**Kick-off: waterproof high-torque digital servo for 1/5-scale model cars**

Our customer builds large petrol and electric model cars and sells spares through its dealers. Its steering servos strip their teeth or fill with water, and they come back under warranty. It wants one that owners can open and repair with hand tools. This is a middle-priced product. The customer reopens the price every year, so cost counts, but a cheap unit that comes back costs both of us more. Plan for 10,000 a year.

**Performance**
- 65 kg·cm at stall on 8.4 V, for two seconds at a time; about 2 N·m held for a minute.
- 60° in 0.2 s or less, unloaded, on 8.4 V.
- At least 80° of travel each way from centre.
- No more than 1° of play at the output.
- Full steering pull on a 25 mm horn; 6.5 kg held on a 100 mm arm.

**Fit**
- It drops into a tray opening of 67.5 x 30.6 mm and is held by four M4 screws on 75 x 18 mm.
- The output stands 16.5 mm from the centre of that pattern, toward the end where the lead leaves.
- Horns have the 15-tooth giant spline, 7.6 mm across, and an M3 screw.
- No more than 45 mm below the tray's top face and 25 mm above it.
- No more than 240 g.

**Electrical**
- 6.0 to 8.4 V and command pulses of 500 to 2500 µs, through a three-way plug at 2.54 mm pitch. Its contacts bear 3 A lasting.

**Environment**
- Mud, spray and hosing down: IP66. Air from -20 to 60 °C.

We can draw on our own machining, gear cutting, moulding and electronics assembly, and on outside firms for castings, pressings, extrusions, sintered parts, rubber, heat treatment, plating and printed prototypes.

**Design reasoning**

**What the steering asks**

65 kg·cm is 6.4 N·m; I design for 6.5 N·m. On a 25 mm horn the link then pulls 6.5 / 0.025 = 260 N sideways on the shaft. That side load sizes the bearings and their supports.

**1. Motor upright, gears folded back over it**

A brushed 370 motor, 24.4 mm across and 30.8 mm long, fits upright in a 30 mm wide body. Lying down it would save depth that the brief doesn't ask for, and it would need a right-angle mesh. A brushless motor needs three half-bridges where this one needs two.

The motor gives 0.032 N·m at 7.7 A and runs at 19,300 rpm. The ratio is 81/13 x 62/13 x 48/12 x 42/15 = 333:1.
- Torque, limited to 7.1 A and at an assumed efficiency of 66%: 0.032 x 7.1/7.7 x 333 x 0.66 = 6.5 N·m.
- Speed: 19,300 x 6 / 333 = 348°/s, or 0.17 s for 60°.

Three meshes would be simpler. But the last wheel, already 26 mm across, allows only 2.8:1, so the other two would need about 11:1 each. Even at module 0.3 a 13-tooth pinion then wants a wheel of about 43 mm. So there are four meshes.

Laid out in a row, their centres add up to 14.1 + 15 + 15 + 17.1 = 61.2 mm before the end wheels get any room. I fold the train instead. Gears 1 and 3 share a centre pin, and gear 2 turns above the motor. Motor and output are then 31.2 mm apart.

**2. Teeth that don't strip at stall**

The modules grow from 0.3 to 0.6 toward the output. At stall the last mesh carries 6.5 / 0.0126 = 516 N over 5.1 mm of shared face. That is 516 / (5.1 x 0.6) = 169 MPa, or about 480 MPa at the tooth root with a form factor of 0.35. This calls for case-hardened 16MnCr5. Only the motor pinion is brass. Blows from the road wheels can load the teeth beyond stall; I haven't worked out how far, so that must be done and then tried in a car.

Each compound gear is a wheel pressed onto its pinion's turned-down teeth. Cut in one piece, the pinion would need a gap beside the wheel for the hob to run out, and the layers here leave only 0.5 to 0.6 mm.

The last centre distance of 17.1 mm lets gear 3's wheel pass the output shaft's 9 mm collar with 0.3 mm to spare.

Gear 2's axis lies only 0.9 mm from the motor's, so its pin can't reach down past the motor pinion. It stands on a hood over that pinion, and gear 2's wheel is a bell that fits over the hood.

I estimate about 850 MPa of bending in the centre pin at stall, with the tooth loads taken as points; a stall test must show that it holds. Both pins are hardened 3 mm dowels, in brass bushes wherever they would otherwise press on nylon at a high load.

**3. Two bearings inside the height of the gears**

The output runs in two 8 x 16 x 4 ball bearings. The lower one sits inside the output wheel, on a post of the gear deck, and the upper one in the top cover. Their centres are 10.6 mm apart. With the pull 18.4 mm above the lower bearing, the upper one carries 260 x 18.4 / 10.6 = 451 N, plus about 137 N from the mesh. With the pull the other way, the lower one carries 260 x 7.8 / 10.6 = 191 N plus about 412 N from the mesh. Either comes to about 600 N, against a static rating of 710 N. A lower bearing under the wheel would add 4 mm of height.

**4. A body in three layers**

At 7.1 A the winding makes 7.1² x 1.09 = 55 W, and 6 W at the 2.4 A to which the controller falls back. The middle case is therefore aluminium 6063, with a 24.5 mm cradle round the motor and heat paste in the gap. Nylon conducts several hundred times less. In an all-aluminium body the ears, ribs and gear room would have to be milled from solid, or cast and then machined, which costs more than moulding them.

The top cover, bottom cover and gear deck are PA6-GF30. Their moulds pay at 10,000 a year.

The deck carries the motor, the potentiometer, the lower bearing's post, the foot of gear 2's pin and the centre pin's lower bush. Two beams and a spine, above and below its 1.9 mm plate, take the post's load to two screws in the case. Two spigots locate the cover on the deck. A third, looser one shares the side load.

**5. Keeping water out**

- Both case joints hold an NBR ring 1.25 mm high in a groove 1 mm deep: 20% squeeze. Eyes in the ring surround the two cover screws.
- The shaft's O-ring has a 1 mm cord in a gap of about 0.8 mm, on a ground and nickel-plated track.
- Each long screw has an O-ring under its head.
- A rubber grommet, wider than its notch, grips the flat lead.

**6. Sensing, stops and wiring**

A 5 kΩ potentiometer under the deck keys straight into the output gear, so it reads the output and not the gears' play. It turns 220°. The controller works over ±90°, and a spring pin in the output wheel meets lugs of the cover at ±100°.

One board lies under the motor and is soldered directly to its tabs. Three wires with a loop run to the potentiometer. No wire crosses a moving joint.

**How the pieces are made**

- Middle case: extruded, sawn, milled from both ends, tapped, anodised.
- Top cover and gear deck: injection moulded, then the seats that set the gear centres are machined to a position of 0.03 mm.
- Bottom cover: injection moulded.
- Wheels and pinions: turned, hobbed, case-hardened, ground; the wheels are also broached.
- Output gear: the same, with a milled spline and nickel plating.
- Motor pinion: turned and hobbed brass. Bushes: turned brass, knurled.
- Seals and grommet: moulded rubber. Label and motor insulator: die-cut PET.
- Control board: four-layer FR4, etched, placed and reflowed.
- Bought: motor, potentiometer, bearings, pins, O-rings, screws, lead with plug.

**Assembly**

1. Press the pinion onto the motor, the wheels onto their pinions, the bushes into deck and cover, and the stop pin and upper bearing onto the output gear. Lay the shaft's O-ring into the cover and stick the insulator on the motor.
2. Screw the potentiometer and motor to the deck; lower it into the case and screw it down.
3. Thread the grommet on the lead, then solder the lead and the potentiometer's wires to the board. Screw the board to its stand-offs, then solder the motor's tabs. Push in the grommet.
4. Fit the pins, gear 1, gear 2 and the lower bearing.
5. Centre the potentiometer. Hook gear 3 in under the upper bearing and lower it together with the output gear. Grease the teeth.
6. Fit the upper seal, the top cover and its two screws.
7. Fit the lower seal, the bottom cover and four long screws with their O-rings; then the label.

For a gear change the horn, the four long screws and the two cover screws come out. The outer bearing rings are push fits, so cover and output gear lift off by hand. The long screws hold both covers, so the lower joint opens too.

**Check against the brief**

| Target | Verdict |
|---|---|
| 65 kg·cm at stall | 6.5 N·m with a cool winding, to be tested; missed when hot |
| 2 N·m for a minute | 2.2 N·m at the reduced current; to be tested |
| 60° in 0.2 s | 0.17 s calculated, more with the new motor while cold; to be tested |
| 80° each way | Met: 90° |
| Play under 1° | 0.31° from the teeth, about 0.6° with the pins' play; to be tested |
| Pull on a 25 mm horn | Bearings met, about 600 of 710 N; deck to be tested |
| 6.5 kg on 100 mm | To be tested, for two seconds as at stall; missed if held longer or when hot |
| Tray opening | Body met, 65.8 x 30 mm; the grommet needs the servo tilted, to be tried |
| Screws, output position, spline | Met; the form of the spline's grooves to be tried on a horn |
| 45 mm below, 25 mm above | Met: 38.4 and 22.7 mm |
| 240 g | About 200 g estimated; to be weighed |
| Supply, plug | Plug met: 2.4 of 3 A lasting; 7.1 A for two seconds, to be tested on the contacts; 6.0 to 8.4 V, to be tested on the board |
| Command pulses | To be tested with the firmware |
| IP66, -20 to 60 °C | To be tested; missed in 60 °C air as long as the drive cuts out at 70 °C |
| Repair with hand tools | Met for gears 2 and 3 and the output gear; missed for gear 1, which lies under the pressed-on lower bearing, and the motor must be unsoldered |
| Price | Not costed; pieces and assembly to be priced for 10,000 a year before release |

Weak spots, and what must change:
- 7.1 A from 8.4 V leaves 8.4/7.1 - 8.4/7.7 = 0.09 Ω for lead, bridge and warming. About 20 K in the winding uses all of it, and warm magnets weaken too. The motor must have less resistance at the same torque per ampere, both worked out for the hottest winding and magnets, with less current allowed when cold; it may be up to 45 - 38.4 = 6.6 mm longer, and will weigh more.
- In 60 °C air only 10 K is left before the case's foot reaches 70 °C. As the model stands the drive cuts out there, and a car at speed would lose its steering. The firmware must instead lower the current by steps from there on; a test in 60 °C air must show that the rest still steers.
- The lower bearing stands on a nylon post. I estimate that it gives 0.13 mm under the worst load, which a stall test must confirm.
- The 6.5 kg are held for two seconds at most. Does the customer need longer? That would take a brake on the motor's shaft, with its price; the longer motor may need all of the 6.6 mm of depth, so room for a brake is still to be found.
- Not every owner can solder in a motor, or pull off the lower bearing to reach gear 1, so I propose to sell the middle case as a spare too, with deck, motor, potentiometer, board, lead, gear 1 and lower bearing fitted, at a higher price. Will that do for the customer? If not, the bearing's fit and the motor's connection must change.

I haven't yet put the new motor or the stepped current into the model that follows; both, and the customer's answers, hold up its release.

design.py (build123d, millimetres) builds the pieces and their assembly, and ends with product, the parts list, where each made piece names the folder of its shop programs. Its other words: bodies: what moves as one, the first standing still; joins: how the copies of a body hold; joints: a tree, each at 0 in the pose drawn; couples: gears, screws, belts and cables; cables: drawn only; order: each copy with the way it comes from, and how far; show: about six seconds of the product at work; stands: false if it is held, hung or bolted down; mounted: what a wall, door or bench holds; in_place: wound, tied or threaded where it sits; yearly: how many are made in a year; spec: the ratings, loads, sizes and flows of such a product; drives: what moves each axis; tools: tool points with their payload; tolerances: datums, sizes and fits that matter, by piece. Part 1 of 2:

FILE: design.py
"""Giant waterproof digital servo, 65 kg cm on 8.4 V. The long side lies along y, the output at +y; Z_ sizes are heights above the floor."""
import math

from build123d import *


# Body
LENGTH, WIDTH = 65.8, 30
CORNER_R = 1.5
DRAFT = 0.5
SLOPE = math.tan(math.radians(DRAFT))
Z_BASE, Z_SEAM = 6.8, 37.8  # the lower and the upper case joint
Y_OUT = 16.5

# Top cover, outside
COVER_R, EDGE_R = 1, 0.3
Z_EAR, Z_EAR_TOP = 38.4, 41.8
Z_SHOULDER, Z_HIGH_SHOULDER = 48.2, 49.7
Z_STEP, Z_ROOF, Z_CONE, Z_TOP = 51.3, 53, 54.3, 55.6
Y_RAMP = (0.2, -2.6)
ROOF_W, ROOF_R, Y_STEP, Y_ROOF = 28.6, 1.2, -32.2, -27.2
EAR_SPAN, EAR_R = 83, 2
MOUNT_PITCH, MOUNT_D, MOUNT_SLOT = (18, 75), 5.2, 3.4  # servo tray of 1/5-scale cars, M4 screws; an opening of 67.5 x 30.6 lets the grommet through
RIB_T, RIB_SPAN, Z_RIB = 1.9, 82, 46
CONE_D, CONE_TOP_D, DISC_D = 26, 22.8, 16.8
NOTCHES, NOTCH_D, NOTCH_CIRCLE = 5, 4.2, 25
Y_LABEL, LABEL, LABEL_R, LABEL_T = -13.5, (23.2, 22.8), 0.8, 0.2
LABEL_GAP, FRAME_W, FRAME_H = 0.15, 1.2, 0.4
SHAFT_HOLE_D = 8.3

# Screws
TIE_X, TIE_Y, Z_TIE, TIE_NOTCH = 12.6, 8.2, 50.2, 3.8  # two socket screws beside the boss
TIE_D, TIE_PITCH, TIE_L, TIE_HOLE = 1.6, 0.35, 16, 1.8
TIE_TAP_DEPTH, TIE_DRILL_DEPTH = 3.2, 4.6
SCREW_X, SCREW_Y, Z_SCREW = 10.7, 28.7, 4.1  # four long screws from below
SCREW_D, SCREW_L, SCREW_LEAD, SCREW_HEAD = 2.5, 42, 1.1, (6, 2.1)
SCREW_HOLE, SCREW_PILOT, HEAD_HOLE = 2.7, 2.1, 6.3
SCREW_RING, RING_POCKET = (2.5, 1), (4.8, 0.8)  # the head squeezes its ring by 20%
STAY_X, STAY_D, STAY_PITCH, STAY_TAP_DEPTH, STAY_DRILL_DEPTH = 9.6, 2, 0.4, 5.2, 6.8  # two ribs of the case, tapped for the deck above and the board below
DECK_SCREW, DECK_SCREW_HEAD, DECK_HOLE = (STAY_D, 6), (4, 1.6), 2.4
BOARD_SCREW, BOARD_SCREW_HEAD, BOARD_SCREW_HOLE = (STAY_D, 5), (4, 0.6), 2.4

# Gear train: module, pinion's teeth, wheel's teeth, pinion's profile shift, from the motor to the output
MESH = [(0.3, 13, 81, 0.4), (0.4, 13, 62, 0.35), (0.5, 12, 48, 0.4), (0.6, 15, 42, 0.35)]
PRESSURE_ANGLE = 20
BACKLASH = {0.3: 0.04, 0.4: 0.04, 0.5: 0.025, 0.6: 0.02}
CENTRES = [m * (z1 + z2) / 2 for m, z1, z2, _ in MESH]
RATIOS = [z2 / z1 for _, z1, z2, _ in MESH]
PINION = [(m, z1, x) for m, z1, _, x in MESH]
WHEEL = [(m, z2, -x) for m, _, z2, x in MESH]
Y_MID = Y_OUT - CENTRES[3]
Y_HOOD, Y_MOTOR = Y_MID - CENTRES[1], Y_MID - CENTRES[0]
Z_WHEEL = {1: (36.7, 38.1), 2: (38.6, 40.3), 3: (46.5, 49), 4: (38.7, 45.9)}  # faces that pass each other clear all end play
Z_PINION = {0: (36.3, 38.4), 1: (36.7, 40.7), 2: (42.8, 49), 3: (40.8, 49)}
BELL_D, BELL_BORE, BELL_EDGE, Z_BELL = 14, 10.2, 1, 45.9  # gear 2 covers the motor pinion's hood
Z_STUB = {1: Z_WHEEL[1], 2: (Z_PINION[2][0], Z_BELL), 3: Z_WHEEL[3]}  # where a wheel sits on its pinion
STUB_D = {1: 5.7, 2: 6.6, 3: 9.7}  # the pinions' teeth are turned down to a serration
SOCKET_D = {1: 4.9, 2: 5.6, 3: 8.5}  # the wheels' bores before broaching
PRESS = 0.02
MID_PIN, HOOD_PIN, Z_MID_PIN, Z_HOOD_PIN = (3, 20), (3, 12), 31.8, 39.8  # push fits, shut in at both ends
PIN_LENGTH_BAND = 0.15  # either way: the rooms that shut the pins in don't take the standard's band
PIN_PLAY, PIN_SEAT_PLAY = {1: 0.035, 2: 0.03, 3: 0.02}, 0.01  # as ground: its wheel's grip closes a pinion's bore, the thinner the wall the more
GEAR_BORE, PIN_SEAT_D = {n: MID_PIN[0] + play for n, play in PIN_PLAY.items()}, MID_PIN[0] + PIN_SEAT_PLAY
BUSH, DECK_BUSH, BUSH_PRESS, Z_BUSH = (9, 3), (7.5, 2.1), 0.06, 49.1  # knurled, and pressed into nylon
BORE_BREAK, BREAK, LEAD_IN = 0.1, 0.2, 0.3  # chamfers
ROOT_R = 0.5  # inside corners of hardened and of moulded pieces

# Output shaft
SPLINE_D, SPLINE_TEETH, Z_SPLINE_TOP = 7.6, 15, 61.1  # 15-tooth spline of giant servo horns
SPLINE_ROOT_D, SPLINE_EDGE, Z_SPLINE = 6.1, 0.5, 55.2  # straight flanks, 90 degrees apart in each groove
HORN_SCREW, HORN_PITCH, HORN_SINK = 3, 0.5, 4
HORN_TAP_DEPTH, HORN_DRILL_DEPTH = 6.5, 8.5
BEARING_BORE, BEARING_D, BEARING_W, RING_D = 8, 16, 4, 10.4  # 688 without shields (ISO 15 size 618/8)
Z_UPPER_BEARING, COLLAR_D = 49.3, 9
JOURNAL_D, POST_D = BEARING_BORE + 0.009, BEARING_BORE + 0.03  # the inner rings are tight: m5 on the shaft, pressed on the deck's post
GEAR_SEAT_D = COVER_SEAT_D = BEARING_D + 0.01  # the outer rings are push fits, so cover and gear lift off
RELIEF_D, RELIEF_H, END_PLAY, SHAFT_PLAY = 14.2, 0.4, 0.1, 0.2
SHAFT_RING, GLAND_D, Z_GLAND = (8, 1), 9.55, 54.7
TRACK_D, Z_TRACK = 7.94, 54.8  # the O-ring's track, ground small for its nickel
POT_BLADE, KEY_PINCH, KEY_SLOT_L, KEY_SLOT_R, KEY_DEPTH = 2, 0.03, 5.2, 0.8, 2.6  # the slot pinches the plastic blade
STOP_PIN, STOP_PIN_BORE, STOP_PIN_SPRING, Z_STOP_PIN = (2.5, 8), 1.2, 0.04, 40.9
STOP_R, STOP_ANGLE, Z_STOP_LUG = 9.85, 100, 46.4  # the stops lie beyond the controller's travel
STOP_LUG, STOP_LUG_R, STOP_CRADLE, STOP_CORE, STOP_CORE_D = 7, 8.4, 0.8, (3.8, 10.6), 1.6
TRAVEL = 90

# Top cover, inside
ROOM_W, ROOM_L, Z_ROOM = 26.8, 62.6, 47
LOFT_W, Z_LOW_CEILING, Z_CEILING, ROOF_WALL = 25.2, 49.6, 51.2, 1.6
CORNER_BOSS_R, TIE_BOSS_R, NOTCH_BOSS_R = 2.9, 1.75, 2.7
BEARING_BOSS_D, BUSH_WALL, BOSS_WEB_T = 19.4, 1.5, 2.4
PILOT_SKIN = 1.6

# Motor, size 370
MOTOR_D, MOTOR_L, MOTOR_CAP, MOTOR_SHAFT_D, MOTOR_SHAFT_L, KNURL = 24.4, 30.8, 2, 2, 3.9, 0.05
MOTOR_BOSS, MOTOR_SCREW_X, MOTOR_SCREW, MOTOR_TAB_X, MOTOR_TAB = (6.45, 1.5), 8.5, (2.5, 4), 8.5, (0.4, 2, 1.8)
MOTOR_SCREW_HEAD, Z_MOTOR_SCREW, SPOT_FACE_D = (5, 2.1), 36, 5.4
MOTOR_RPM, MOTOR_STALL, MOTOR_AMPS, EFFICIENCY = 19300, 0.032, 7.7, 0.66
LIMIT_AMPS = 7.1  # the controller's current limit, trimmed on the tester to the stall torque

# Middle case, inside
CASE_WALL, CRADLE_D, CRADLE_WALL, CRADLE_MOUTH, BORE_STOCK = 2.2, 24.5, 2, 100, 0.3
PORT_D, PORT_R, PORT_SLIT, TIE_RIB_R, STAY_RIB_R, PIN_RIB_R, PROFILE_R = 3.2, 2.9, 2, 2.1, 2.2, 2.6, 0.5
PIN_SLOT_W, STAND_OFF_D = 3.3, 4
Z_DECK = 34.5  # the deck's seat and the motor's face
POCKET, POCKET_R, LOBE_R, LOBE_FILLET = (26.6, 62.4), 1.6, 1.9, 1.6
RIM, GROOVE_W, GROOVE_DEPTH, GROOVE_R = 0.6, 1.2, 1, 1.6  # the upper groove's inner wall is the deck's rim
SEAL_W, SEAL_H = 0.8, 1.25  # 50 Shore A, squeezed by 20%; it fills 83% of its groove
SEAL_GAP = (GROOVE_W - SEAL_W) / 2

# Gear deck
DECK_PLAY, DECK_CRUSH, Z_DECK_TOP, Z_DECK_RIM, DECK_RIM, POST_R = 0.1, 0.02, 36.4, 37.7, 1, 2.5
MOTOR_PILOT_D, MOTOR_PILOT_DEPTH, PINION_ROOM_D, POT_PLAY = MOTOR_BOSS[0] + 0.02, 1.8, 6.1, 0.1
SPIGOT_D, SPIGOT_H, SPIGOT_PLAY, SPIGOT_SLOT, SOCKET_DEPTH = 4.4, 1.5, 0.03, 0.3, 1.7
HELPER_PLAY = 0.07  # the third spigot doesn't locate the cover; it shares the lower bearing's side load
HOOD_D, Z_HOOD_CEILING, Z_HOOD, WHEEL_ROOM_D, SHUT_OFF = 9.2, 38.8, 42.7, 25.1, 3
Z_DECK_RIB, DECK_RIB_T, HUB_D, BEAM_PITCH, BEAM_L, SPINE_L = 38.2, 1.6, 9.6, 6.8, 24.8, 13.8  # two beams carry the bearing's post to the deck's screws
GATE_PAD_D, GATE_AT = 2.6, (7.5, Y_OUT - BEAM_PITCH / 2)

# Potentiometer
POT_D, POT_H, POT_FLANGE, POT_BUSH, POT_SHAFT_D, POT_SCREW_Y, Z_POT = 13, 4.8, 1.2, (6, 3), 4, 9, 29.5
POT_SCREW, POT_SCREW_HEAD, POT_PILOT, POT_BOSS_D = (2.2, 6.5), (4.2, 1.8), 1.75, 4.6
POT_TAB, POT_TAB_PITCH, POT_TAB_Y = (1.2, 0.4, 2.5), 2.5, 4

# Bottom cover, board and insulator
BASE_EDGE_R = 0.6
FLOOR, BASE_WALL, HEAD_BOSS_R, BASE_LOBE_R, MOTOR_ROOM = 1.3, 2.8, 4.1, 3, (4.6, 1.3)
LIP_T, LIP_H, LIP_L, LIP_PLAY, Y_SIDE_LIP = 1, 1.4, 8, 0.2, 0
BOARD_T, BOARD_W, BOARD_WIDE, BOARD_Y, BOARD_GAP, BOARD_HOLE = 1, 22.4, 23.6, (-28, 29.3), 0.4, 7
MOTOR_GAP = 0.4  # between the motor's end cap and the board
Z_BOARD = Z_DECK - MOTOR_L - MOTOR_GAP - BOARD_T
STAND_OFF_H = Z_BASE - Z_BOARD - BOARD_T
TAB_HOLE, LEAD_HOLE, LEAD_PAD_PITCH, Y_LEAD_PAD = 2.3, 1.3, 3, 24.4
WIRE_HOLE, POT_PAD = 0.8, (7.8, 22.2)
INSULATOR_D, INSULATOR_T = 24, 0.25

# Lead
CORE_D, CORE_PITCH, WIRE_D, WIRE_PITCH = 1.6, 1.65, 0.9, 1.3
GROMMET, GROMMET_R, NOSE_L, FLANGE_OVER, FLANGE_T = (7, 3.6), 0.6, 5.7, 0.6, 0.9
GROMMET_SQUEEZE, LEAD_GRIP = 0.2, 0.1  # the case squeezes the grommet, and this the lead
Z_LEAD = Z_BASE + GROMMET[1] / 2
PLUG, PLUG_PITCH = (7.9, 14, 2.7), 2.54  # JR servo plug
TWIST_D, TWIST_R, TWIST_PITCH = 1.5, 5.3, 2.8
TWIST_AT, TWIST_HEADING = (21, 69.2, 6.6), -52
PLUG_AT, PLUG_HEADING = (-3, 83, PLUG[2] / 2), 180

UP = (Align.CENTER, Align.CENTER, Align.MIN)
DOWN = (Align.CENTER, Align.CENTER, Align.MAX)
UNDERSIDE = Plane((0, 0, 0), x_dir=(-1, 0, 0), z_dir=(0, 0, -1))
CORNERS = [(sx * SCREW_X, sy * SCREW_Y) for sy in (-1, 1) for sx in (-1, 1)]
REGISTER, HELPER = [CORNERS[0], CORNERS[3]], CORNERS[2]
SPIGOTS = [*REGISTER, HELPER]
TIES = [(-TIE_X, TIE_Y), (TIE_X, TIE_Y)]
STAYS = [(-STAY_X, Y_OUT), (STAY_X, Y_OUT)]
POT_SCREWS = [(0, Y_OUT - POT_SCREW_Y), (0, Y_OUT + POT_SCREW_Y)]
MOTOR_SCREWS = [(-MOTOR_SCREW_X, Y_MOTOR), (MOTOR_SCREW_X, Y_MOTOR)]
MOTOR_TABS = [(-MOTOR_TAB_X, Y_MOTOR), (MOTOR_TAB_X, Y_MOTOR)]
LEAD_PADS = [(k * LEAD_PAD_PITCH, Y_LEAD_PAD) for k in (1, 0, -1)]  # ground, supply, signal
POT_PADS = [(POT_PAD[0] + k * POT_TAB_PITCH, POT_PAD[1]) for k in (-1, 0, 1)]  # +3.3 V, wiper, ground


def level(z, origin=0):
    return Plane.XY.offset(z - origin)


def span(heights):
    return heights[1] - heights[0]


def polar(r, angle):
    return r * math.cos(angle), r * math.sin(angle)


def tip_d(module, teeth, shift):
    return module * (teeth + 2 + 2 * shift)


def root_d(module, teeth, shift):
    return module * (teeth - 2.5 + 2 * shift)


def half_tooth(r, module, teeth, shift, thinning):
    """Half the angle that an involute tooth takes at radius r."""
    a = math.radians(PRESSURE_ANGLE)
    b = math.acos(min(module * teeth / 2 * math.cos(a) / r, 1))
    return (math.pi / 2 + 2 * shift * math.tan(a) - thinning / module) / teeth + math.tan(a) - a - math.tan(b) + b


def toothed(gear, over=0):
    """Outline of an involute gear with round roots and a tooth on +x; over lengthens the teeth."""
    module, teeth, _ = gear
    root, tip, pitch = root_d(*gear) / 2, tip_d(*gear) / 2 + over, 2 * math.pi / teeth
    heel = root + module / 4
    foot = max(heel, module * teeth / 2 * math.cos(math.radians(PRESSURE_ANGLE)))
    flank = [(r, half_tooth(r, *gear, BACKLASH[module])) for r in (foot, (foot + tip) / 2, tip)]
    with BuildLine() as tooth:
        for side in (-1, 1):
            ThreePointArc([polar(r, side * a) for r, a in flank])
            if foot > heel:
                Line(polar(heel, side * flank[0][1]), polar(foot, side * flank[0][1]))
        ThreePointArc([polar(tip, side * flank[2][1]) for side in (-1, 0, 1)])
        ThreePointArc(polar(heel, flank[0][1]), polar(root, pitch / 2), polar(heel, pitch - flank[0][1]))
    with BuildSketch() as outline:
        make_face([edge.rotate(Axis.Z, 360 * k / teeth) for k in range(teeth) for edge in tooth.edges()])
    return outline.sketch


def socket(n):
    """The broached socket of wheel n, tight on the tips of its pinion's stub teeth, and size for size on their flanks."""
    with BuildSketch() as section:
        add(toothed(PINION[n]))
        Circle((STUB_D[n] - PRESS) / 2, mode=Mode.INTERSECT)
        Circle(SOCKET_D[n] / 2)
    return section.sketch


def corner_blocks(r):
    """Four bosses round the long screws, run out into the corners."""
    with BuildSketch() as blocks:
        with GridLocations(2 * (SCREW_X + r), 2 * (SCREW_Y + r), 2, 2):
            RectangleRounded(4 * r, 4 * r, r)
    return blocks.sketch


def side_lobes(r, places=TIES):
    """Two bosses round screws, run out into the side walls."""
    with BuildSketch() as lobes:
        with Locations([(x + math.copysign(r, x), y) for x, y in places]):
            SlotCenterToCenter(2 * r, 2 * r)
    return lobes.sketch


def kinks(builder):
    """The corners of a sketch at which its outline isn't smooth."""
    ends = [(edge @ t, edge % t) for edge in builder.edges() for t in (0, 1)]
    found = []
    for corner in builder.vertices():
        a, b = (along for place, along in ends if (place - Vector(corner)).length < 1e-4)
        if abs(a.dot(b)) < 0.99:
            found.append(corner)
    return found


def rim(builder, d, z):
    """The circular edge of diameter d at height z."""
    return next(e for e in builder.edges().filter_by(GeomType.CIRCLE) if abs(2 * e.radius - d) + abs(e.arc_center.Z - z) < 1e-4)


def cut_seat(d, depth, align=UP, stock=0):
    """Cuts a bore with a lead-in at each of the current locations, upward or downward; stock is left in it for boring."""
    mouth = [d / 2 + LEAD_IN, d / 2 - stock]
    Cylinder(d / 2 - stock, depth, align=align, mode=Mode.SUBTRACT)
    Cone(*(mouth if align == UP else mouth[::-1]), LEAD_IN + stock, align=align, mode=Mode.SUBTRACT)


def roof_outline(width, y_end, corner):
    with BuildSketch() as roof:
        with Locations((0, (y_end + Y_OUT) / 2)):
            Rectangle(width, Y_OUT - y_end)
        fillet(roof.vertices().group_by(Axis.Y)[0], corner)
        with Locations((0, Y_OUT)):
            Circle(width / 2)
    return roof.sketch


def stop_lugs():
    """Two cored blocks between the stop pin's way and wheel 3, each with a cradle for the pin."""
    with BuildSketch() as lugs:
        for side in (-1, 1):
            with Locations(Location((0, Y_OUT), side * STOP_ANGLE)):
                with Locations((-side * (STOP_PIN[0] / 2 - STOP_CRADLE + STOP_LUG / 2), STOP_LUG_R)):
                    Rectangle(STOP_LUG, WIDTH / 2 - STOP_LUG_R, align=(Align.CENTER, Align.MIN))
                with Locations((0, STOP_R)):
                    Circle(STOP_PIN[0] / 2, mode=Mode.SUBTRACT)
                with Locations((-side * STOP_CORE[0], STOP_CORE[1])):
                    Circle(STOP_CORE_D / 2, mode=Mode.SUBTRACT)
        with Locations((0, Y_MID)):
            Circle(LOFT_W / 2 + END_PLAY, mode=Mode.SUBTRACT)
        add(side_lobes(NOTCH_BOSS_R - EDGE_R), mode=Mode.SUBTRACT)
        Rectangle(LOFT_W + 2 * EDGE_R, LENGTH, mode=Mode.INTERSECT)
    return lugs.sketch


def spigot_sockets(stock=0):
    """A round socket at the output's end, and at the other a slot that points to it; beside the first, a wider one for the third spigot."""
    d = SPIGOT_D + SPIGOT_PLAY - 2 * stock
    with BuildSketch() as sockets:
        with Locations(REGISTER[1]):
            Circle(d / 2)
        with Locations(REGISTER[0]):
            SlotCenterToCenter(SPIGOT_SLOT, d, rotation=math.degrees(math.atan2(SCREW_Y, SCREW_X)))
        with Locations(HELPER):
            Circle((SPIGOT_D + HELPER_PLAY) / 2 - stock)
    return sockets.sketch


def make_top_cover(stock=0):
    """With stock, the moulding before its seats are bored."""
    at = lambda z: level(z, Z_SEAM)
    with BuildPart() as cover:
        with BuildSketch():
            RectangleRounded(WIDTH, LENGTH, COVER_R)
        extrude(amount=Z_EAR - Z_SEAM)
        with BuildSketch(at(Z_EAR)):
            RectangleRounded(WIDTH, LENGTH, COVER_R)
        extrude(amount=Z_HIGH_SHOULDER - Z_EAR, taper=DRAFT)
        with BuildSketch(Plane.YZ):  # the shoulder ramps down toward the output
            low, high = Z_SHOULDER - Z_SEAM, Z_HIGH_SHOULDER - Z_SEAM
            Polygon((Y_RAMP[0], low), (LENGTH, low), (LENGTH, high), (Y_RAMP[1], high), align=None)
        extrude(amount=WIDTH, both=True, mode=Mode.SUBTRACT)

        # Ears with open mounting holes, and their ribs
        with BuildSketch(at(Z_EAR)):
            RectangleRounded(WIDTH, EAR_SPAN, EAR_R)
            with GridLocations(*MOUNT_PITCH, 2, 2):
                Circle(MOUNT_D / 2, mode=Mode.SUBTRACT)
            with GridLocations(MOUNT_PITCH[0], EAR_SPAN, 2, 2):
                Rectangle(MOUNT_SLOT, EAR_SPAN - MOUNT_PITCH[1], mode=Mode.SUBTRACT)
        extrude(amount=Z_EAR_TOP - Z_EAR, taper=DRAFT)
        with BuildSketch(at(Z_EAR_TOP)):
            Rectangle(RIB_T, RIB_SPAN)
        rib = extrude(amount=Z_RIB - Z_EAR_TOP, taper=DRAFT, mode=Mode.PRIVATE)
        with BuildSketch(Plane.YZ):
            low, high, wall = Z_EAR_TOP - Z_SEAM, Z_RIB - Z_SEAM, LENGTH / 2 - EDGE_R
            Polygon((-RIB_SPAN / 2, low), (RIB_SPAN / 2, low), (wall, high), (-wall, high), align=None)
        add(rib & extrude(amount=RIB_T, both=True, mode=Mode.PRIVATE))

        # Gear roof with its lower step, the stepped boss and the label's frame
        for y_end, z in ((Y_STEP, Z_STEP), (Y_ROOF, Z_ROOF)):
            with BuildSketch(at(Z_SHOULDER)):
                add(roof_outline(ROOF_W, y_end, ROOF_R))
            extrude(amount=z - Z_SHOULDER, taper=DRAFT)
        fillet(cover.faces().sort_by(Axis.Z)[-1].edges(), EDGE_R)
        with Locations((0, Y_OUT, Z_ROOF - Z_SEAM)):
            Cone(CONE_D / 2, CONE_TOP_D / 2, Z_CONE - Z_ROOF, align=UP)
            Cylinder(DISC_D / 2, Z_TOP - Z_ROOF, align=UP)
        fillet(cover.faces().sort_by(Axis.Z)[-1].edges(), EDGE_R)
        with BuildSketch(at(Z_ROOF)):
            with Locations((0, Y_OUT)):
                with PolarLocations(NOTCH_CIRCLE / 2, NOTCHES, start_angle=90):
                    Circle(NOTCH_D / 2)
        extrude(amount=Z_TOP - Z_ROOF, mode=Mode.SUBTRACT)
        with BuildSketch(at(Z_ROOF)):
            with Locations((0, Y_LABEL)):
                for grow, mode in ((LABEL_GAP + FRAME_W, Mode.ADD), (LABEL_GAP, Mode.SUBTRACT)):
                    RectangleRounded(LABEL[0] + 2 * grow, LABEL[1] + 2 * grow, LABEL_R + grow / 2, mode=mode)
        extrude(amount=FRAME_H)
        with BuildSketch(at(Z_TIE)):
            add(side_lobes(TIE_NOTCH / 2))
        extrude(amount=Z_TOP - Z_TIE, mode=Mode.SUBTRACT)

        # Gear room in three levels
        with BuildSketch() as room:
            Rectangle(ROOM_W, ROOM_L)
            add([corner_blocks(CORNER_BOSS_R), side_lobes(TIE_BOSS_R)], mode=Mode.SUBTRACT)
            fillet(kinks(room), ROOT_R)
        extrude(amount=Z_ROOM - Z_SEAM, taper=DRAFT, mode=Mode.SUBTRACT)
        for y_end, z in ((Y_STEP, Z_LOW_CEILING), (Y_ROOF, Z_CEILING)):
            with BuildSketch(at(Z_ROOM)):
                add(roof_outline(LOFT_W, y_end + ROOF_WALL, COVER_R))
                add([corner_blocks(CORNER_BOSS_R + EDGE_R), side_lobes(NOTCH_BOSS_R)], mode=Mode.SUBTRACT)
            extrude(amount=z - Z_ROOM, taper=DRAFT, mode=Mode.SUBTRACT)
        fillet(cover.edges(Select.LAST).group_by(Axis.Z)[-1], ROOT_R)

        # Bosses for the upper bearing and the two bushes, the web that ties them, and the lugs that the stop pin meets
        with BuildSketch(at(Z_UPPER_BEARING)):
            with Locations((0, Y_OUT)):
                Circle(BEARING_BOSS_D / 2)
            with Locations((0, Y_MID), (0, Y_HOOD)):
                Circle(BUSH[0] / 2 + BUSH_WALL)
            with Locations((0, (Y_OUT + Y_HOOD) / 2)):
                Rectangle(BOSS_WEB_T, Y_OUT - Y_HOOD)
        extrude(amount=Z_CEILING - Z_UPPER_BEARING)
        with BuildSketch(at(Z_CEILING + EDGE_R)):
            add(stop_lugs())
        extrude(amount=Z_STOP_LUG - Z_CEILING - EDGE_R, taper=DRAFT)

        # Seats of the bushes and the bearing, O-ring gland and shaft hole
        with Locations([(0, y, Z_UPPER_BEARING - Z_SEAM) for y in (Y_MID, Y_HOOD)]):
            cut_seat(BUSH[0], Z_BUSH + BUSH[1] - Z_UPPER_BEARING, stock=stock)
        with Locations((0, Y_OUT, Z_UPPER_BEARING - Z_SEAM)):
            cut_seat(COVER_SEAT_D, BEARING_W + SHAFT_PLAY, stock=stock)
            for d, z in ((RELIEF_D, Z_UPPER_BEARING + BEARING_W + SHAFT_PLAY + END_PLAY), (GLAND_D - 2 * stock, Z_GLAND), (SHAFT_HOLE_D, Z_TOP)):
                Cylinder(d / 2, z - Z_UPPER_BEARING, align=UP, mode=Mode.SUBTRACT)

        # Screw holes, and the sockets for the deck's spigots
        with Locations(TIES):
            Cone(TIE_HOLE / 2 + (Z_TIE - Z_SEAM) * SLOPE, TIE_HOLE / 2, Z_TIE - Z_SEAM, align=UP, mode=Mode.SUBTRACT)
        for x, y in CORNERS:
            with Locations((x, y)):
                depth = (Z_SHOULDER if y > 0 else Z_HIGH_SHOULDER) - PILOT_SKIN - Z_SEAM
                Cone(SCREW_PILOT / 2, SCREW_PILOT / 2 - depth * SLOPE, depth, align=UP, mode=Mode.SUBTRACT)
        with BuildSketch():
            with Locations(CORNERS):
                Circle(SCREW_HOLE / 2)
            add(spigot_sockets(stock))
        extrude(amount=SOCKET_DEPTH, mode=Mode.SUBTRACT)
    return cover.part


def case_profile():
    """The extruded section: motor cradle open toward the end wall, four screw ports, four tapped ribs and a rib under the centre pin."""
    cradle = CRADLE_D / 2 + CRADLE_WALL
    with BuildSketch() as ring:
        with Locations((0, Y_MOTOR)):
            Circle(cradle)
            Circle(CRADLE_D / 2 - BORE_STOCK, mode=Mode.SUBTRACT)
            mouth = [polar(2 * cradle, math.radians(-90 + side * CRADLE_MOUTH / 2)) for side in (-1, 1)]
            Polygon((0, 0), *mouth, align=None, mode=Mode.SUBTRACT)
    with BuildSketch() as profile:
        RectangleRounded(WIDTH, LENGTH, CORNER_R)
        Rectangle(WIDTH - 2 * CASE_WALL, LENGTH - 2 * CASE_WALL, mode=Mode.SUBTRACT)
        add([ring.sketch, corner_blocks(PORT_R), side_lobes(STAY_RIB_R, STAYS)])
        with Locations(TIES):
            Circle(TIE_RIB_R)
        with Locations((0, Y_MID)):
            Circle(PIN_RIB_R)
        for x, y in CORNERS:
            with Locations(Location((x, y), math.degrees(math.atan2(-math.copysign(1, y), -math.copysign(1, x))))):
                Circle(PORT_D / 2, mode=Mode.SUBTRACT)
                Rectangle(PORT_R + 0.5, PORT_SLIT, align=(Align.MIN, Align.CENTER), mode=Mode.SUBTRACT)
        RectangleRounded(WIDTH, LENGTH, CORNER_R, mode=Mode.INTERSECT)
        fillet(kinks(profile), PROFILE_R)
    return profile.sketch


def pocket_outline(play=0):
    """The deck's pocket in the case; with play, the deck itself."""
    with BuildSketch() as pocket:
        RectangleRounded(POCKET[0] - 2 * play, POCKET[1] - 2 * play, POCKET_R - play)
        with Locations(TIES):
            Circle(LOBE_R + play, mode=Mode.SUBTRACT)
        fillet(kinks(pocket), LOBE_FILLET - play)
    return pocket.sketch


def groove_outline(inset=0):
    """The outer wall of the seal's groove in both case joints."""
    with BuildSketch() as groove:
        RectangleRounded(WIDTH - 2 * (RIM + inset), LENGTH - 2 * (RIM + inset), GROOVE_R - inset)
    return groove.sketch


def pin_slot():
    """The foot of the centre pin stands in this slot, which opens into the motor's cradle."""
    with BuildSketch() as slot:
        with Locations((0, Y_MID - PIN_SLOT_W / 2)):
            SlotCenterToCenter(PIN_SLOT_W, PIN_SLOT_W, rotation=90)
    return slot.sketch


def make_middle_case():
    height = Z_SEAM - Z_BASE
    with BuildPart() as case:
        with BuildSketch():
            add(case_profile())
        extrude(amount=height)
        with Locations((0, Y_MOTOR)):
            Cylinder(CRADLE_D / 2, height, align=UP, mode=Mode.SUBTRACT)
        with BuildSketch(level(height)):
            add(pocket_outline())
        extrude(amount=Z_DECK - Z_SEAM, mode=Mode.SUBTRACT)
        with Locations((0, Y_MOTOR, Z_DECK - Z_BASE)):
            Cone(CRADLE_D / 2, CRADLE_D / 2 + LEAD_IN, LEAD_IN, align=DOWN, mode=Mode.SUBTRACT)
        with BuildSketch(level(Z_DECK, Z_BASE)):
            add(pin_slot())
        extrude(amount=Z_MID_PIN - Z_DECK, mode=Mode.SUBTRACT)
        with BuildSketch(level(height)):
            add(groove_outline())
        extrude(amount=-GROOVE_DEPTH, mode=Mode.SUBTRACT)
        with Locations([(x, y, height - GROOVE_DEPTH) for x, y in TIES]):
            Cylinder(TIE_D / 2, TIE_TAP_DEPTH, align=DOWN, mode=Mode.SUBTRACT)
            Cylinder((TIE_D - TIE_PITCH) / 2, TIE_DRILL_DEPTH, align=DOWN, mode=Mode.SUBTRACT)
        with Locations(STAYS):  # two ribs run on as stand-offs for the board
            Cylinder(STAND_OFF_D / 2, STAND_OFF_H, align=DOWN)
        for z, align in ((Z_DECK - Z_BASE, DOWN), (-STAND_OFF_H, UP)):
            with Locations([(x, y, z) for x, y in STAYS]):
                Cylinder(STAY_D / 2, STAY_TAP_DEPTH, align=align, mode=Mode.SUBTRACT)
                Cylinder((STAY_D - STAY_PITCH) / 2, STAY_DRILL_DEPTH, align=align, mode=Mode.SUBTRACT)
        with Locations((0, LENGTH / 2)):  # notch for the grommet
            Box(GROMMET[0] - 2 * GROMMET_SQUEEZE, 3 * CASE_WALL, GROMMET[1] - GROMMET_SQUEEZE, align=UP, mode=Mode.SUBTRACT)
    return case.part


def make_bottom_cover():
    with BuildPart() as cover:
        with BuildSketch(level(Z_BASE)):
            RectangleRounded(WIDTH, LENGTH, CORNER_R)
        extrude(amount=-Z_BASE, taper=DRAFT)
        fillet(cover.faces().sort_by(Axis.Z)[0].edges(), BASE_EDGE_R)
        with BuildSketch(level(Z_BASE)):  # the seal's groove
            add(groove_outline(SEAL_GAP))
            add(pocket_outline(DECK_PLAY + SEAL_GAP), mode=Mode.SUBTRACT)
        extrude(amount=-GROOVE_DEPTH, mode=Mode.SUBTRACT)
        with BuildSketch(level(Z_BASE)) as room:
            Rectangle(WIDTH - 2 * BASE_WALL, LENGTH - 2 * BASE_WALL)
            add([corner_blocks(HEAD_BOSS_R), side_lobes(BASE_LOBE_R)], mode=Mode.SUBTRACT)
            fillet(kinks(room), COVER_R)
        extrude(amount=FLOOR - Z_BASE, taper=DRAFT, mode=Mode.SUBTRACT)
        fillet(cover.edges(Select.LAST).group_by(Axis.Z)[0], ROOT_R)
        with Locations((0, Y_MOTOR, Z_BASE)):  # the motor's can stands in for the groove's inner wall
            Box(POCKET[0] - 2 * (DECK_PLAY + SEAL_GAP), *MOTOR_ROOM, align=DOWN, mode=Mode.SUBTRACT)
        with Locations([(x, y, FLOOR) for x, y in TIES]):  # cored inside the seal's eyes
            Cylinder(TIE_HOLE / 2, Z_BASE, align=UP, mode=Mode.SUBTRACT)

        # Lips that centre the cover in the case
        x_lip, y_lip = (size / 2 - CASE_WALL - LIP_PLAY - LIP_T / 2 for size in (WIDTH, LENGTH))
        with BuildSketch(level(FLOOR)):
            with Locations((-x_lip, Y_SIDE_LIP), (x_lip, Y_SIDE_LIP)):
                Rectangle(LIP_T, LIP_L)
            with Locations((0, -y_lip)):
                Rectangle(LIP_L, LIP_T)
        extrude(amount=Z_BASE + LIP_H - FLOOR, taper=DRAFT)
        chamfer(cover.edges().group_by(Axis.Z)[-1], BREAK)

        # Sunk screw heads, each under the pocket of its O-ring
        with Locations(CORNERS):
            Cylinder(HEAD_HOLE / 2, Z_SCREW, align=UP, mode=Mode.SUBTRACT)
            Cylinder(RING_POCKET[0] / 2, Z_SCREW + RING_POCKET[1], align=UP, mode=Mode.SUBTRACT)
            Cylinder(SCREW_HOLE / 2, Z_BASE, align=UP, mode=Mode.SUBTRACT)
    return cover.part


def wheel_room(width=WIDTH):
    """The room of wheel 1 above the deck: it leans where the mould's halves shut in the hood's window."""
    low, high = WHEEL_ROOM_D / 2, Z_HOOD_CEILING - Z_DECK_TOP
    middle = low + high * math.tan(math.radians(SHUT_OFF))
    with BuildPart() as room:
        with Locations((0, Y_MID, Z_DECK_TOP - Z_DECK)):
            Cone(low, middle, high, align=UP)
        with Locations((0, Y_MID, Z_HOOD_CEILING - Z_DECK)):
            Cone(middle, middle + (Z_ROOM - Z_HOOD_CEILING) * SLOPE, Z_ROOM - Z_HOOD_CEILING, align=UP)
        Box(width, LENGTH, Z_ROOM - Z_DECK, align=UP, mode=Mode.INTERSECT)
    return room.part


def deck_frame():
    """The hub under the bearing's post, with its two beams and its spine."""
    with BuildSketch() as frame:
        with Locations((0, Y_OUT)):
            Circle(HUB_D / 2)
            Rectangle(DECK_RIB_T, SPINE_L, align=(Align.CENTER, Align.MIN))
            with GridLocations(0, BEAM_PITCH, 1, 2):
                Rectangle(BEAM_L, DECK_RIB_T)
        fillet([corner for corner in kinks(frame) if (Vector(corner) - Vector(0, Y_OUT)).length < HUB_D], ROOT_R)
    return frame.sketch


def make_gear_deck(stock=0):
    """With stock, the moulding before its seats, post and spigots are machined and its rim is thinned beside wheel 1."""
    at = lambda z: level(z, Z_DECK)
    z_bearing, z_posts = Z_WHEEL[4][0], Z_SEAM + DECK_CRUSH
    tray = [size - 2 * (DECK_PLAY + DECK_RIM) for size in POCKET]
    with BuildPart() as deck:
        with BuildSketch(level(BREAK)) as outline:
            add(pocket_outline(DECK_PLAY))
        extrude(amount=z_posts + stock - Z_DECK - BREAK, taper=DRAFT)
        extrude(outline.sketch, -BREAK, taper=30)  # lead-in
        with BuildSketch(at(Z_DECK_RIM)):  # only the corner posts meet the cover
            Rectangle(WIDTH, LENGTH)
            add(corner_blocks(POST_R), mode=Mode.SUBTRACT)
        extrude(amount=SPIGOT_H, mode=Mode.SUBTRACT)
        with BuildSketch(at(Z_DECK_TOP)):  # a tray, whose rim backs the seal all round
            Rectangle(*tray)
            add([corner_blocks(POST_R), side_lobes(LOBE_R + DECK_PLAY + DECK_RIM)], mode=Mode.SUBTRACT)
        extrude(amount=Z_DECK_RIM - Z_DECK_TOP, mode=Mode.SUBTRACT)
        with Locations([(x, y, z_posts - Z_DECK) for x, y in SPIGOTS]):
            Cylinder(SPIGOT_D / 2 + stock, SPIGOT_H, align=UP)
        chamfer(deck.edges().group_by(Axis.Z)[-1], LEAD_IN + stock)

        # Hood over the motor pinion
        with BuildSketch(at(Z_DECK_TOP)):
            with Locations((0, Y_HOOD)):
                Circle(HOOD_D / 2)
        extrude(amount=Z_HOOD + stock - Z_DECK_TOP, taper=DRAFT)
        fillet(rim(deck, HOOD_D, Z_DECK_TOP - Z_DECK), ROOT_R)

        # Beams and spine above and below the plate; the lower ones seat the potentiometer and carry the mould's pin gate
        with BuildSketch(at(Z_DECK_TOP)):
            add(deck_frame())
        extrude(amount=Z_DECK_RIB - Z_DECK_TOP, taper=DRAFT)
        with BuildSketch(UNDERSIDE):
            add(deck_frame())
        extrude(amount=Z_DECK - Z_POT, taper=DRAFT)
        with BuildSketch(UNDERSIDE):
            with Locations((0, Y_OUT - POT_SCREW_Y / 2)):
                Rectangle(DECK_RIB_T, POT_SCREW_Y)
        extrude(amount=Z_DECK - Z_POT, taper=DRAFT)
        for places, d in ((POT_SCREWS, POT_BOSS_D), ([GATE_AT], GATE_PAD_D)):
            with Locations(places):
                Cone(d / 2 - (Z_DECK - Z_POT) * SLOPE, d / 2, Z_DECK - Z_POT, align=DOWN)

        # Collar and post for the lower bearing
        with Locations((0, Y_OUT, Z_DECK_RIB - Z_DECK)):
            Cylinder(COLLAR_D / 2, z_bearing + stock - Z_DECK_RIB, align=UP)
        add(wheel_room(tray[0] if stock else WIDTH), mode=Mode.SUBTRACT)
        with Locations((0, Y_OUT, z_bearing - Z_DECK)):
            Cylinder(POST_D / 2 + stock, BEARING_W - END_PLAY, align=UP)
        chamfer(deck.edges(Select.LAST).group_by(Axis.Z)[-1], LEAD_IN + stock)

        # Holes for the potentiometer, the motor, the pins and the screws
        with Locations((0, Y_OUT, Z_POT - Z_DECK)):
            cut_seat(POT_BUSH[0] + POT_PLAY, POT_BUSH[1] + BREAK)
            Cylinder(POT_SHAFT_D / 2 + BREAK, Z_HOOD - Z_POT, align=UP, mode=Mode.SUBTRACT)
        with Locations([(x, y, Z_POT - Z_DECK) for x, y in POT_SCREWS]):
            Cylinder(POT_PILOT / 2, POT_SCREW[1] - POT_FLANGE + 0.7, align=UP, mode=Mode.SUBTRACT)
        with Locations((0, Y_MOTOR)):
            cut_seat(MOTOR_PILOT_D, MOTOR_PILOT_DEPTH, stock=stock)
            Cylinder(PINION_ROOM_D / 2, Z_HOOD_CEILING - Z_DECK, align=UP, mode=Mode.SUBTRACT)
        with Locations((0, Y_HOOD, Z_HOOD - Z_DECK)):
            cut_seat(PIN_SEAT_D, Z_HOOD - Z_HOOD_PIN, DOWN, stock)
            Cylinder(PIN_SEAT_D / 2 + LEAD_IN, LEAD_IN, align=UP, mode=Mode.SUBTRACT)
        with Locations((0, Y_MID, Z_DECK_TOP - Z_DECK)):
            cut_seat(DECK_BUSH[0], Z_DECK_TOP - Z_DECK, DOWN, stock)
        for places, d in ((CORNERS + MOTOR_SCREWS, SCREW_HOLE), (STAYS, DECK_HOLE)):
            with Locations(places):
                Cylinder(d / 2, Z_HOOD - Z_DECK, align=UP, mode=Mode.SUBTRACT)
        with Locations([(x, y, Z_MOTOR_SCREW - Z_DECK) for x, y in MOTOR_SCREWS]):
            Cylinder(SPOT_FACE_D / 2, Z_DECK_TOP - Z_MOTOR_SCREW, align=UP, mode=Mode.SUBTRACT)
    return deck.part


def make_case_seal():
    with BuildPart() as seal:
        with BuildSketch():
            add(groove_outline(SEAL_GAP))
            add(groove_outline(SEAL_GAP + SEAL_W), mode=Mode.SUBTRACT)
            with Locations(TIES):  # eyes round the socket screws
                Circle(TIE_HOLE / 2 + SEAL_W)
                Circle(TIE_HOLE / 2, mode=Mode.SUBTRACT)
            add(groove_outline(SEAL_GAP), mode=Mode.INTERSECT)
        extrude(amount=SEAL_H)
    return seal.part


def lead_section():
    """The way through the grommet, tight on the flat lead; silicone fills the creases between its cores."""
    with BuildSketch() as cores:
        with GridLocations(CORE_PITCH, 0, 3, 1):
            Circle(CORE_D / 2 - LEAD_GRIP)
        Rectangle(2 * CORE_PITCH, CORE_D / 2)
    return cores.sketch


def make_grommet():
    """The origin lies in the case's outer face, on the lead's axis."""
    along = lambda y: Plane.XZ.offset(-y)
    with BuildPart() as grommet:
        with BuildSketch(along(0)):
            Rectangle(*GROMMET)
        extrude(amount=CASE_WALL)
        with BuildSketch(along(0)):
            RectangleRounded(*GROMMET, GROMMET_R)
        extrude(amount=-NOSE_L, taper=1)
        fillet(grommet.faces().sort_by(Axis.Y)[-1].edges(), EDGE_R)
        with BuildSketch(along(FLANGE_T)):
            RectangleRounded(GROMMET[0] + 2 * FLANGE_OVER, GROMMET[1] + 2 * FLANGE_OVER, GROMMET_R)
        with BuildSketch(along(-CASE_WALL)):  # the inner flange stands on the bottom cover's wall
            with Locations((0, FLANGE_OVER / 2)):
                RectangleRounded(GROMMET[0] + 2 * FLANGE_OVER, GROMMET[1] + FLANGE_OVER, GROMMET_R)
        extrude(amount=FLANGE_T)
        with BuildSketch(along(NOSE_L)):
            add(lead_section())
        extrude(amount=NOSE_L + CASE_WALL + FLANGE_T, mode=Mode.SUBTRACT)
    return grommet.part


def make_label():
    with BuildPart() as label:
        with BuildSketch():
            RectangleRounded(*LABEL, LABEL_R)
        extrude(amount=LABEL_T)
    return label.part


def make_motor_insulator():
    with BuildPart() as disc:
        with BuildSketch():
            Circle(INSULATOR_D / 2)
            Circle(BOARD_HOLE / 2, mode=Mode.SUBTRACT)
            with GridLocations(2 * MOTOR_TAB_X, 0, 2, 1):
                Circle(TAB_HOLE / 2, mode=Mode.SUBTRACT)
        extrude(amount=INSULATOR_T)
    return disc.part


def board_outline():
    with BuildSketch() as outline:
        with Locations((0, sum(BOARD_Y) / 2)):
            Rectangle(BOARD_W, span(BOARD_Y))
        with Locations((0, TIE_Y)):  # wider at its screws
            Rectangle(BOARD_WIDE, BOARD_Y[1] - TIE_Y, align=(Align.CENTER, Align.MIN))
        add([corner_blocks(HEAD_BOSS_R + BOARD_GAP), side_lobes(BASE_LOBE_R + BOARD_GAP)], mode=Mode.SUBTRACT)
        with Locations((0, Y_MOTOR)):
            Circle(BOARD_HOLE / 2, mode=Mode.SUBTRACT)
        with Locations(STAYS):
            Circle(BOARD_SCREW_HOLE / 2, mode=Mode.SUBTRACT)
    return outline.sketch


def make_control_board():
    with BuildPart() as board:
        with BuildSketch():
            add(board_outline())
            for places, d in ((MOTOR_TABS, TAB_HOLE), (LEAD_PADS, LEAD_HOLE), (POT_PADS, WIRE_HOLE)):
                with Locations(places):
                    Circle(d / 2, mode=Mode.SUBTRACT)
        extrude(amount=BOARD_T)
    return board.part


def make_motor_pinion():
    length = span(Z_PINION[0])
    with BuildPart() as pinion:
        with BuildSketch():
            add(toothed(PINION[0]))
            Circle(MOTOR_SHAFT_D / 2, mode=Mode.SUBTRACT)
        extrude(amount=length)
    return pinion.part


def pinion_blank(n):
    """Half section of pinion n before hobbing, from its lower end up, as (radius, z)."""
    full, stub, length = tip_d(*PINION[n]) / 2, STUB_D[n] / 2, span(Z_PINION[n])
    step = span(Z_STUB[n])
    outline = [(stub - BREAK, 0), (stub, BREAK), (stub, step), (full, step), (full, length - BREAK), (full - BREAK, length)]
    return outline if Z_STUB[n][0] == Z_PINION[n][0] else [(r, length - z) for r, z in outline[::-1]]


def compound_pinion(n):
    length = span(Z_PINION[n])
    with BuildPart() as pinion:
        with BuildSketch(Plane.XZ):
            Polygon((GEAR_BORE[n] / 2, 0), *pinion_blank(n), (GEAR_BORE[n] / 2, length), align=None)
        revolve(axis=Axis.Z)
        with BuildSketch():
            Circle(tip_d(*PINION[n]))
            add(toothed(PINION[n], over=0.01), mode=Mode.SUBTRACT)
        extrude(amount=length, mode=Mode.SUBTRACT)
    return pinion.part


def compound_wheel(n):
    low = Z_WHEEL[n][0]
    with BuildPart() as wheel:
        with BuildSketch():
            add(toothed(WHEEL[n - 1]))
        extrude(amount=span(Z_WHEEL[n]))
        if Z_STUB[n] != Z_WHEEL[n]:  # the bell
            Cylinder(BELL_D / 2, Z_BELL - low, align=UP)
            chamfer(wheel.edges().group_by(Axis.Z)[-1], BELL_EDGE)
            Cylinder(BELL_BORE / 2, Z_STUB[n][0] - low, align=UP, mode=Mode.SUBTRACT)
            fillet([rim(wheel, BELL_D, span(Z_WHEEL[n])), rim(wheel, BELL_BORE, Z_STUB[n][0] - low)], ROOT_R)
        with BuildSketch(level(Z_STUB[n][0], low)):
            add(socket(n))
        extrude(amount=span(Z_STUB[n]), mode=Mode.SUBTRACT)
    return wheel.part


def make_first_pinion():
    return compound_pinion(1)


def make_second_pinion():
    return compound_pinion(2)


def make_third_pinion():
    return compound_pinion(3)


def make_first_wheel():
    return compound_wheel(1)


def make_second_wheel():
    return compound_wheel(2)


def make_third_wheel():
    return compound_wheel(3)


def key_slot():
    with BuildSketch() as slot:
        RectangleRounded(KEY_SLOT_L, POT_BLADE - KEY_PINCH, KEY_SLOT_R)
    return slot.sketch


def make_output_gear():
    low, face = Z_WHEEL[4][0], span(Z_WHEEL[4])
    collar, track, spline, top = (z - low for z in (Z_UPPER_BEARING, Z_TRACK, Z_SPLINE, Z_SPLINE_TOP))
    journal = collar + BEARING_W
    with BuildPart() as gear:
        with BuildSketch():
            add(toothed(WHEEL[3]))
        extrude(amount=face)
        with BuildSketch(Plane.XZ):
            Polygon((0, face), (COLLAR_D / 2, face), (COLLAR_D / 2, collar), (JOURNAL_D / 2, collar), (JOURNAL_D / 2, journal),
                    (TRACK_D / 2, journal + BREAK), (TRACK_D / 2, track), (SPLINE_D / 2, spline), (SPLINE_D / 2, top - SPLINE_EDGE), (SPLINE_D / 2 - SPLINE_EDGE, top), (0, top), align=None)
        revolve(axis=Axis.Z)
        fillet(rim(gear, COLLAR_D, face), ROOT_R)
        with BuildSketch(level(track)):  # the spline's vee grooves
            with PolarLocations(SPLINE_ROOT_D / 2, SPLINE_TEETH, start_angle=-90):
                Rectangle(SPLINE_D / 4, SPLINE_D / 4, rotation=-45, align=(Align.MIN, Align.MIN))
        extrude(amount=top - track, mode=Mode.SUBTRACT)
        with Locations((0, 0, top)):  # thread for the horn's screw
            CounterSinkHole(HORN_SCREW / 2, HORN_SINK / 2, HORN_TAP_DEPTH, 90)
            Hole((HORN_SCREW - HORN_PITCH) / 2, HORN_DRILL_DEPTH)

        # Seat of the lower bearing, slot for the potentiometer's blade, hole for the stop pin
        cut_seat(GEAR_SEAT_D, BEARING_W)
        Cylinder(RELIEF_D / 2, BEARING_W + RELIEF_H, align=UP, mode=Mode.SUBTRACT)
        with BuildSketch(level(BEARING_W + RELIEF_H)):
            add(key_slot())
        extrude(amount=KEY_DEPTH, mode=Mode.SUBTRACT)
        with Locations((0, STOP_R, face)):
            cut_seat(STOP_PIN[0], Z_WHEEL[4][1] - Z_STOP_PIN, DOWN)
    return gear.part


def bush_of(d, length):
    with BuildPart() as bush:
        Cylinder((d + BUSH_PRESS) / 2, length, align=UP)
        chamfer(bush.edges().filter_by(GeomType.CIRCLE), BREAK)
        Hole(PIN_SEAT_D / 2)
    return bush.part


def make_bush():
    return bush_of(*BUSH)


def make_deck_bush():
    return bush_of(*DECK_BUSH)


# Bought parts


def dowel(d, length):
    with BuildPart() as pin:
        Cylinder(d / 2, length, align=UP)
        chamfer(pin.edges().filter_by(GeomType.CIRCLE), LEAD_IN, 0.1, reference=pin.faces().filter_by(GeomType.CYLINDER)[0])
    return pin.part


def make_stop_pin():
    with BuildPart() as pin:
        add(dowel(STOP_PIN[0] + STOP_PIN_SPRING, STOP_PIN[1]))
        Hole(STOP_PIN_BORE / 2)
    return pin.part


def ring(bore, outside, width):
    with BuildPart() as part:
        Cylinder(outside / 2, width, align=UP)
        chamfer(part.edges().filter_by(GeomType.CIRCLE), 0.1)
        Hole(bore / 2)
    return part.part


def o_ring(bore, cord):
    with BuildPart() as part:
        Torus((bore + cord) / 2, cord / 2)
    return part.part


def pan_screw(d, length, head_d, head_h, point=0):
    with BuildPart() as screw:
        Cylinder(head_d / 2, head_h, align=UP)
        fillet(screw.edges().group_by(Axis.Z)[-1], head_h / 2)
        with BuildSketch(level(head_h)):  # cross recess
            Rectangle(d, d / 4)
            Rectangle(d / 4, d)
        extrude(amount=-0.6 * head_h, mode=Mode.SUBTRACT)
        Cylinder(d / 2, length, align=DOWN)
        chamfer(screw.edges().group_by(Axis.Z)[0], point or d / 8, 0.4 * d if point else d / 8, reference=screw.faces().filter_by(GeomType.CYLINDER).sort_by(Axis.Z)[0])
    return screw.part


def make_cover_screw():
    with BuildPart() as screw:
        Cylinder(1.5, TIE_D, align=UP)
        chamfer(screw.edges().group_by(Axis.Z)[-1], 0.15)
        with BuildSketch(level(TIE_D)):
            RegularPolygon(0.75, 6, major_radius=False)
        extrude(amount=-0.9, mode=Mode.SUBTRACT)
        Cylinder(TIE_D / 2, TIE_L, align=DOWN)
        chamfer(screw.edges().group_by(Axis.Z)[0], BREAK)
    return screw.part


def make_motor():
    with BuildPart() as motor:
        Cylinder(MOTOR_D / 2, MOTOR_L - MOTOR_CAP, align=DOWN)
        fillet(motor.edges().group_by(Axis.Z)[-1], 0.9)
        Cylinder(MOTOR_D / 2 - 0.5, MOTOR_L, align=DOWN)
        Cylinder(MOTOR_BOSS[0] / 2, MOTOR_BOSS[1], align=UP)
        with Locations((0, 0, -MOTOR_L)):
            Cylinder(MOTOR_BOSS[0] / 2, MOTOR_BOSS[1], align=DOWN)
            with GridLocations(2 * MOTOR_TAB_X, 0, 2, 1):
                Box(*MOTOR_TAB, align=DOWN)
        with Locations((0, 0, MOTOR_BOSS[1])):
            Hole(MOTOR_SHAFT_D / 2 + 0.02, MOTOR_L)
        with GridLocations(2 * MOTOR_SCREW_X, 0, 2, 1):
            Hole(MOTOR_SCREW[0] / 2, 3)
    return motor.part


def make_motor_shaft():
    with BuildPart() as shaft:
        with Locations((0, 0, MOTOR_SHAFT_L)):
            Cylinder(MOTOR_SHAFT_D / 2, MOTOR_SHAFT_L + MOTOR_L - MOTOR_BOSS[1] - END_PLAY, align=DOWN)
            Cylinder((MOTOR_SHAFT_D + KNURL) / 2, span(Z_PINION[0]), align=DOWN)
        chamfer(shaft.edges().group_by(Axis.Z)[-1], LEAD_IN)
    return shaft.part

def make_potentiometer():
    with BuildPart() as pot:
        with BuildSketch():
            SlotCenterToCenter(2 * POT_SCREW_Y, POT_BOSS_D, rotation=90)
            Circle(POT_D / 2)
            with GridLocations(0, 2 * POT_SCREW_Y, 1, 2):
                Circle(POT_SCREW[0] / 2 + 0.15, mode=Mode.SUBTRACT)
        extrude(amount=-POT_FLANGE)
        Cylinder(POT_D / 2, POT_FLANGE + POT_H, align=DOWN)
        Cylinder(POT_BUSH[0] / 2, POT_BUSH[1], align=UP)
        chamfer(pot.edges().group_by(Axis.Z)[-1], LEAD_IN)
        with Locations((0, 0, POT_BUSH[1])):
            Hole(POT_SHAFT_D / 2 + 0.02, POT_BUSH[1] + POT_H)
        with Locations((0, POT_TAB_Y, -POT_FLANGE - POT_H)):
            with GridLocations(POT_TAB_PITCH, 0, 3, 1):
                Box(*POT_TAB, align=DOWN)
    return pot.part


def make_potentiometer_shaft():
    blade = Z_WHEEL[4][0] + BEARING_W + RELIEF_H - Z_POT
    with BuildPart() as shaft:
        with Locations((0, 0, END_PLAY - POT_H)):
            Cylinder(POT_SHAFT_D / 2, blade + POT_H - END_PLAY - LEAD_IN, align=UP)
        with BuildSketch(level(blade - LEAD_IN)):
            Circle(POT_SHAFT_D / 2)
            Rectangle(POT_SHAFT_D, POT_BLADE, mode=Mode.INTERSECT)
        extrude(amount=KEY_DEPTH)
        chamfer(shaft.edges().group_by(Axis.Z)[-1], LEAD_IN)
    return shaft.part


def make_plug():
    """The wires enter at y = 0; the sockets open toward +y."""
    with BuildPart() as plug:
        Box(*PLUG, align=(Align.CENTER, Align.MIN, Align.CENTER))
        chamfer(plug.edges().filter_by(Axis.Y).group_by(Axis.Z)[-1], 0.6)  # the bevels key it
        with GridLocations(PLUG_PITCH, 0, 3, 1):
            with Locations((0, PLUG[1])):
                Box(0.9, 12, 0.9, mode=Mode.SUBTRACT)
            with Locations((0, PLUG[1] / 2, PLUG[2] / 2)):  # latch windows
                Box(1.5, 4, 0.8, mode=Mode.SUBTRACT)
    return plug.part


def make_twist_tie():
    with BuildPart() as tie:
        with BuildLine():
            turns = Helix(TWIST_PITCH, 2 * TWIST_PITCH, TWIST_R, center=(0, 0, -TWIST_PITCH))
        with BuildSketch(Plane(turns @ 0, z_dir=turns % 0)):
            Circle(TWIST_D / 2)
        sweep(is_frenet=True)
    return tie.part


def meshed(turn, wheel, pinion, toward):
    """The angle at which a pinion's teeth stand in the gaps of a wheel that is turned by turn and sees the pinion at the angle toward."""
    return toward + 180 - (0.5 - (toward - turn) * wheel[1] / 360 % 1) * 360 / pinion[1]


TURN = {3: meshed(0, WHEEL[3], PINION[3], -90)}
TURN[2] = meshed(TURN[3], WHEEL[2], PINION[2], -90)
TURN[1] = meshed(TURN[2], WHEEL[1], PINION[1], 90)
TURN[0] = meshed(TURN[1], WHEEL[0], PINION[0], -90)
Y_AXIS = {0: Y_MOTOR, 1: Y_MID, 2: Y_HOOD, 3: Y_MID}


def on_axis(n, heights):
    return Location((0, Y_AXIS[n], heights[n][0]), TURN[n])


def heading(angle, climb=0):
    a, c = math.radians(angle), math.radians(climb)
    return Vector(math.cos(a) * math.cos(c), math.sin(a) * math.cos(c), math.sin(c))


# The folded lead, station by station: x, y, z, heading and climb of its middle core. A climb past 90 runs back along the heading.
HALF_TWIST = [((0, 42, Z_LEAD), 90, 0), ((-4, 56, 8.4), 110, 90)]  # place, heading, roll
HANK = [
    (-4, 70, 8, 55, 0), (9, 76, 7.6, -8, 0), (21.5, 69.6, 7.6, -52, 0), (32, 55.5, 9, -60, 6), (40.4, 36.6, 12.6, -68, 0),
    (42.3, 31.9, 7.6, -68, -90), (40.4, 36.6, 2.6, -68, 180), (30, 56, 4, -60, 174), (21.5, 69.6, 5.6, -52, 180), (9, 78, 3.8, -15, 186),
    (-8, 79, 3, 5, 180), (-13, 78.6, 8, 5, 90), (-8, 79, 13, 5, 0), (9, 77, 11, -15, -6), (21, 69.2, 9.6, -52, 0),
    (31.4, 55.5, 12, -56, 8), (38.8, 35, 14.4, -74, 0), (40.4, 28.4, 7.6, -78, -90), (37, 34.6, 0.8, -66, 180), (28.3, 53, 1.6, -64, 176),
    (21, 69.2, 3.6, -56, 180), (9, 81, 1.6, -25, 182),
]
WIRE_LOOP = [((0.5, 14, 17), (1, 0, 0), (0, -1, 0)), ((3.5, 8, 14), (1, 0, 0), (0, 0, -1)), ((4.5, 15, 11), (1, 0, 0), (0, 1, 0))]  # place, side, way


def lead_core(k):
    """Core k of the lead (1 ground, 0 supply, -1 signal), from its pad through the grommet to the plug."""
    way = [((k * LEAD_PAD_PITCH, Y_LEAD_PAD, Z_BOARD + BOARD_T), (0, 0, 1))]
    way += [((k * CORE_PITCH, LENGTH / 2 + y, Z_LEAD), (0, 1, 0)) for y in (-CASE_WALL - FLANGE_T, NOSE_L)]
    way += [(Vector(place) + heading(angle - 90, roll) * k * CORE_PITCH, heading(angle)) for place, angle, roll in HALF_TWIST]
    way += [(Vector(x, y, z) + heading(angle + 90) * k * CORE_PITCH, heading(angle, climb)) for x, y, z, angle, climb in HANK]
    way += [(Vector(PLUG_AT) + heading(PLUG_HEADING - 90) * k * PLUG_PITCH, heading(PLUG_HEADING))]
    return [["frame", tuple(point), tuple(along)] for point, along in way]


def pot_wire(k):
    """Wire k (0 to 2), from the potentiometer's tag to its pad; its loop lets the board be drawn out for soldering."""
    tag = ((k - 1) * POT_TAB_PITCH, Y_OUT + POT_TAB_Y, Z_POT - POT_FLANGE - POT_H - POT_TAB[2])
    loop = [(Vector(place) + Vector(side) * (k - 1) * WIRE_PITCH, along) for place, side, along in WIRE_LOOP]
    way = [(tag, (0, 0, -1)), *loop, ((*POT_PADS[k], Z_BOARD + BOARD_T), (0, 0, -1))]
    return [["frame", tuple(point), along] for point, along in way]


if __name__ == "__main__":
    bush, case_seal = make_bush(), make_case_seal()
    inner_ring, outer_ring = ring(BEARING_BORE, RING_D, BEARING_W), ring(RING_D + 0.04, BEARING_D, BEARING_W)
    case_screw, screw_ring = pan_screw(SCREW_D, SCREW_L, *SCREW_HEAD), o_ring(*SCREW_RING)
    motor_screw, pot_screw = pan_screw(*MOTOR_SCREW, *MOTOR_SCREW_HEAD), pan_screw(*POT_SCREW, *POT_SCREW_HEAD, point=1.75)
    deck_screw, board_screw = pan_screw(*DECK_SCREW, *DECK_SCREW_HEAD), pan_screw(*BOARD_SCREW, *BOARD_SCREW_HEAD)
    cover_screw, from_below = make_cover_screw(), (180, 0, 0)
    seal_sink = (SEAL_H + GROOVE_DEPTH) / 2
    assembly = Compound(children=[
        Location((0, 0, Z_BASE)) * make_middle_case(),  # Middle case-1
        Location((0, 0, Z_SEAM)) * make_top_cover(),  # Top cover-1
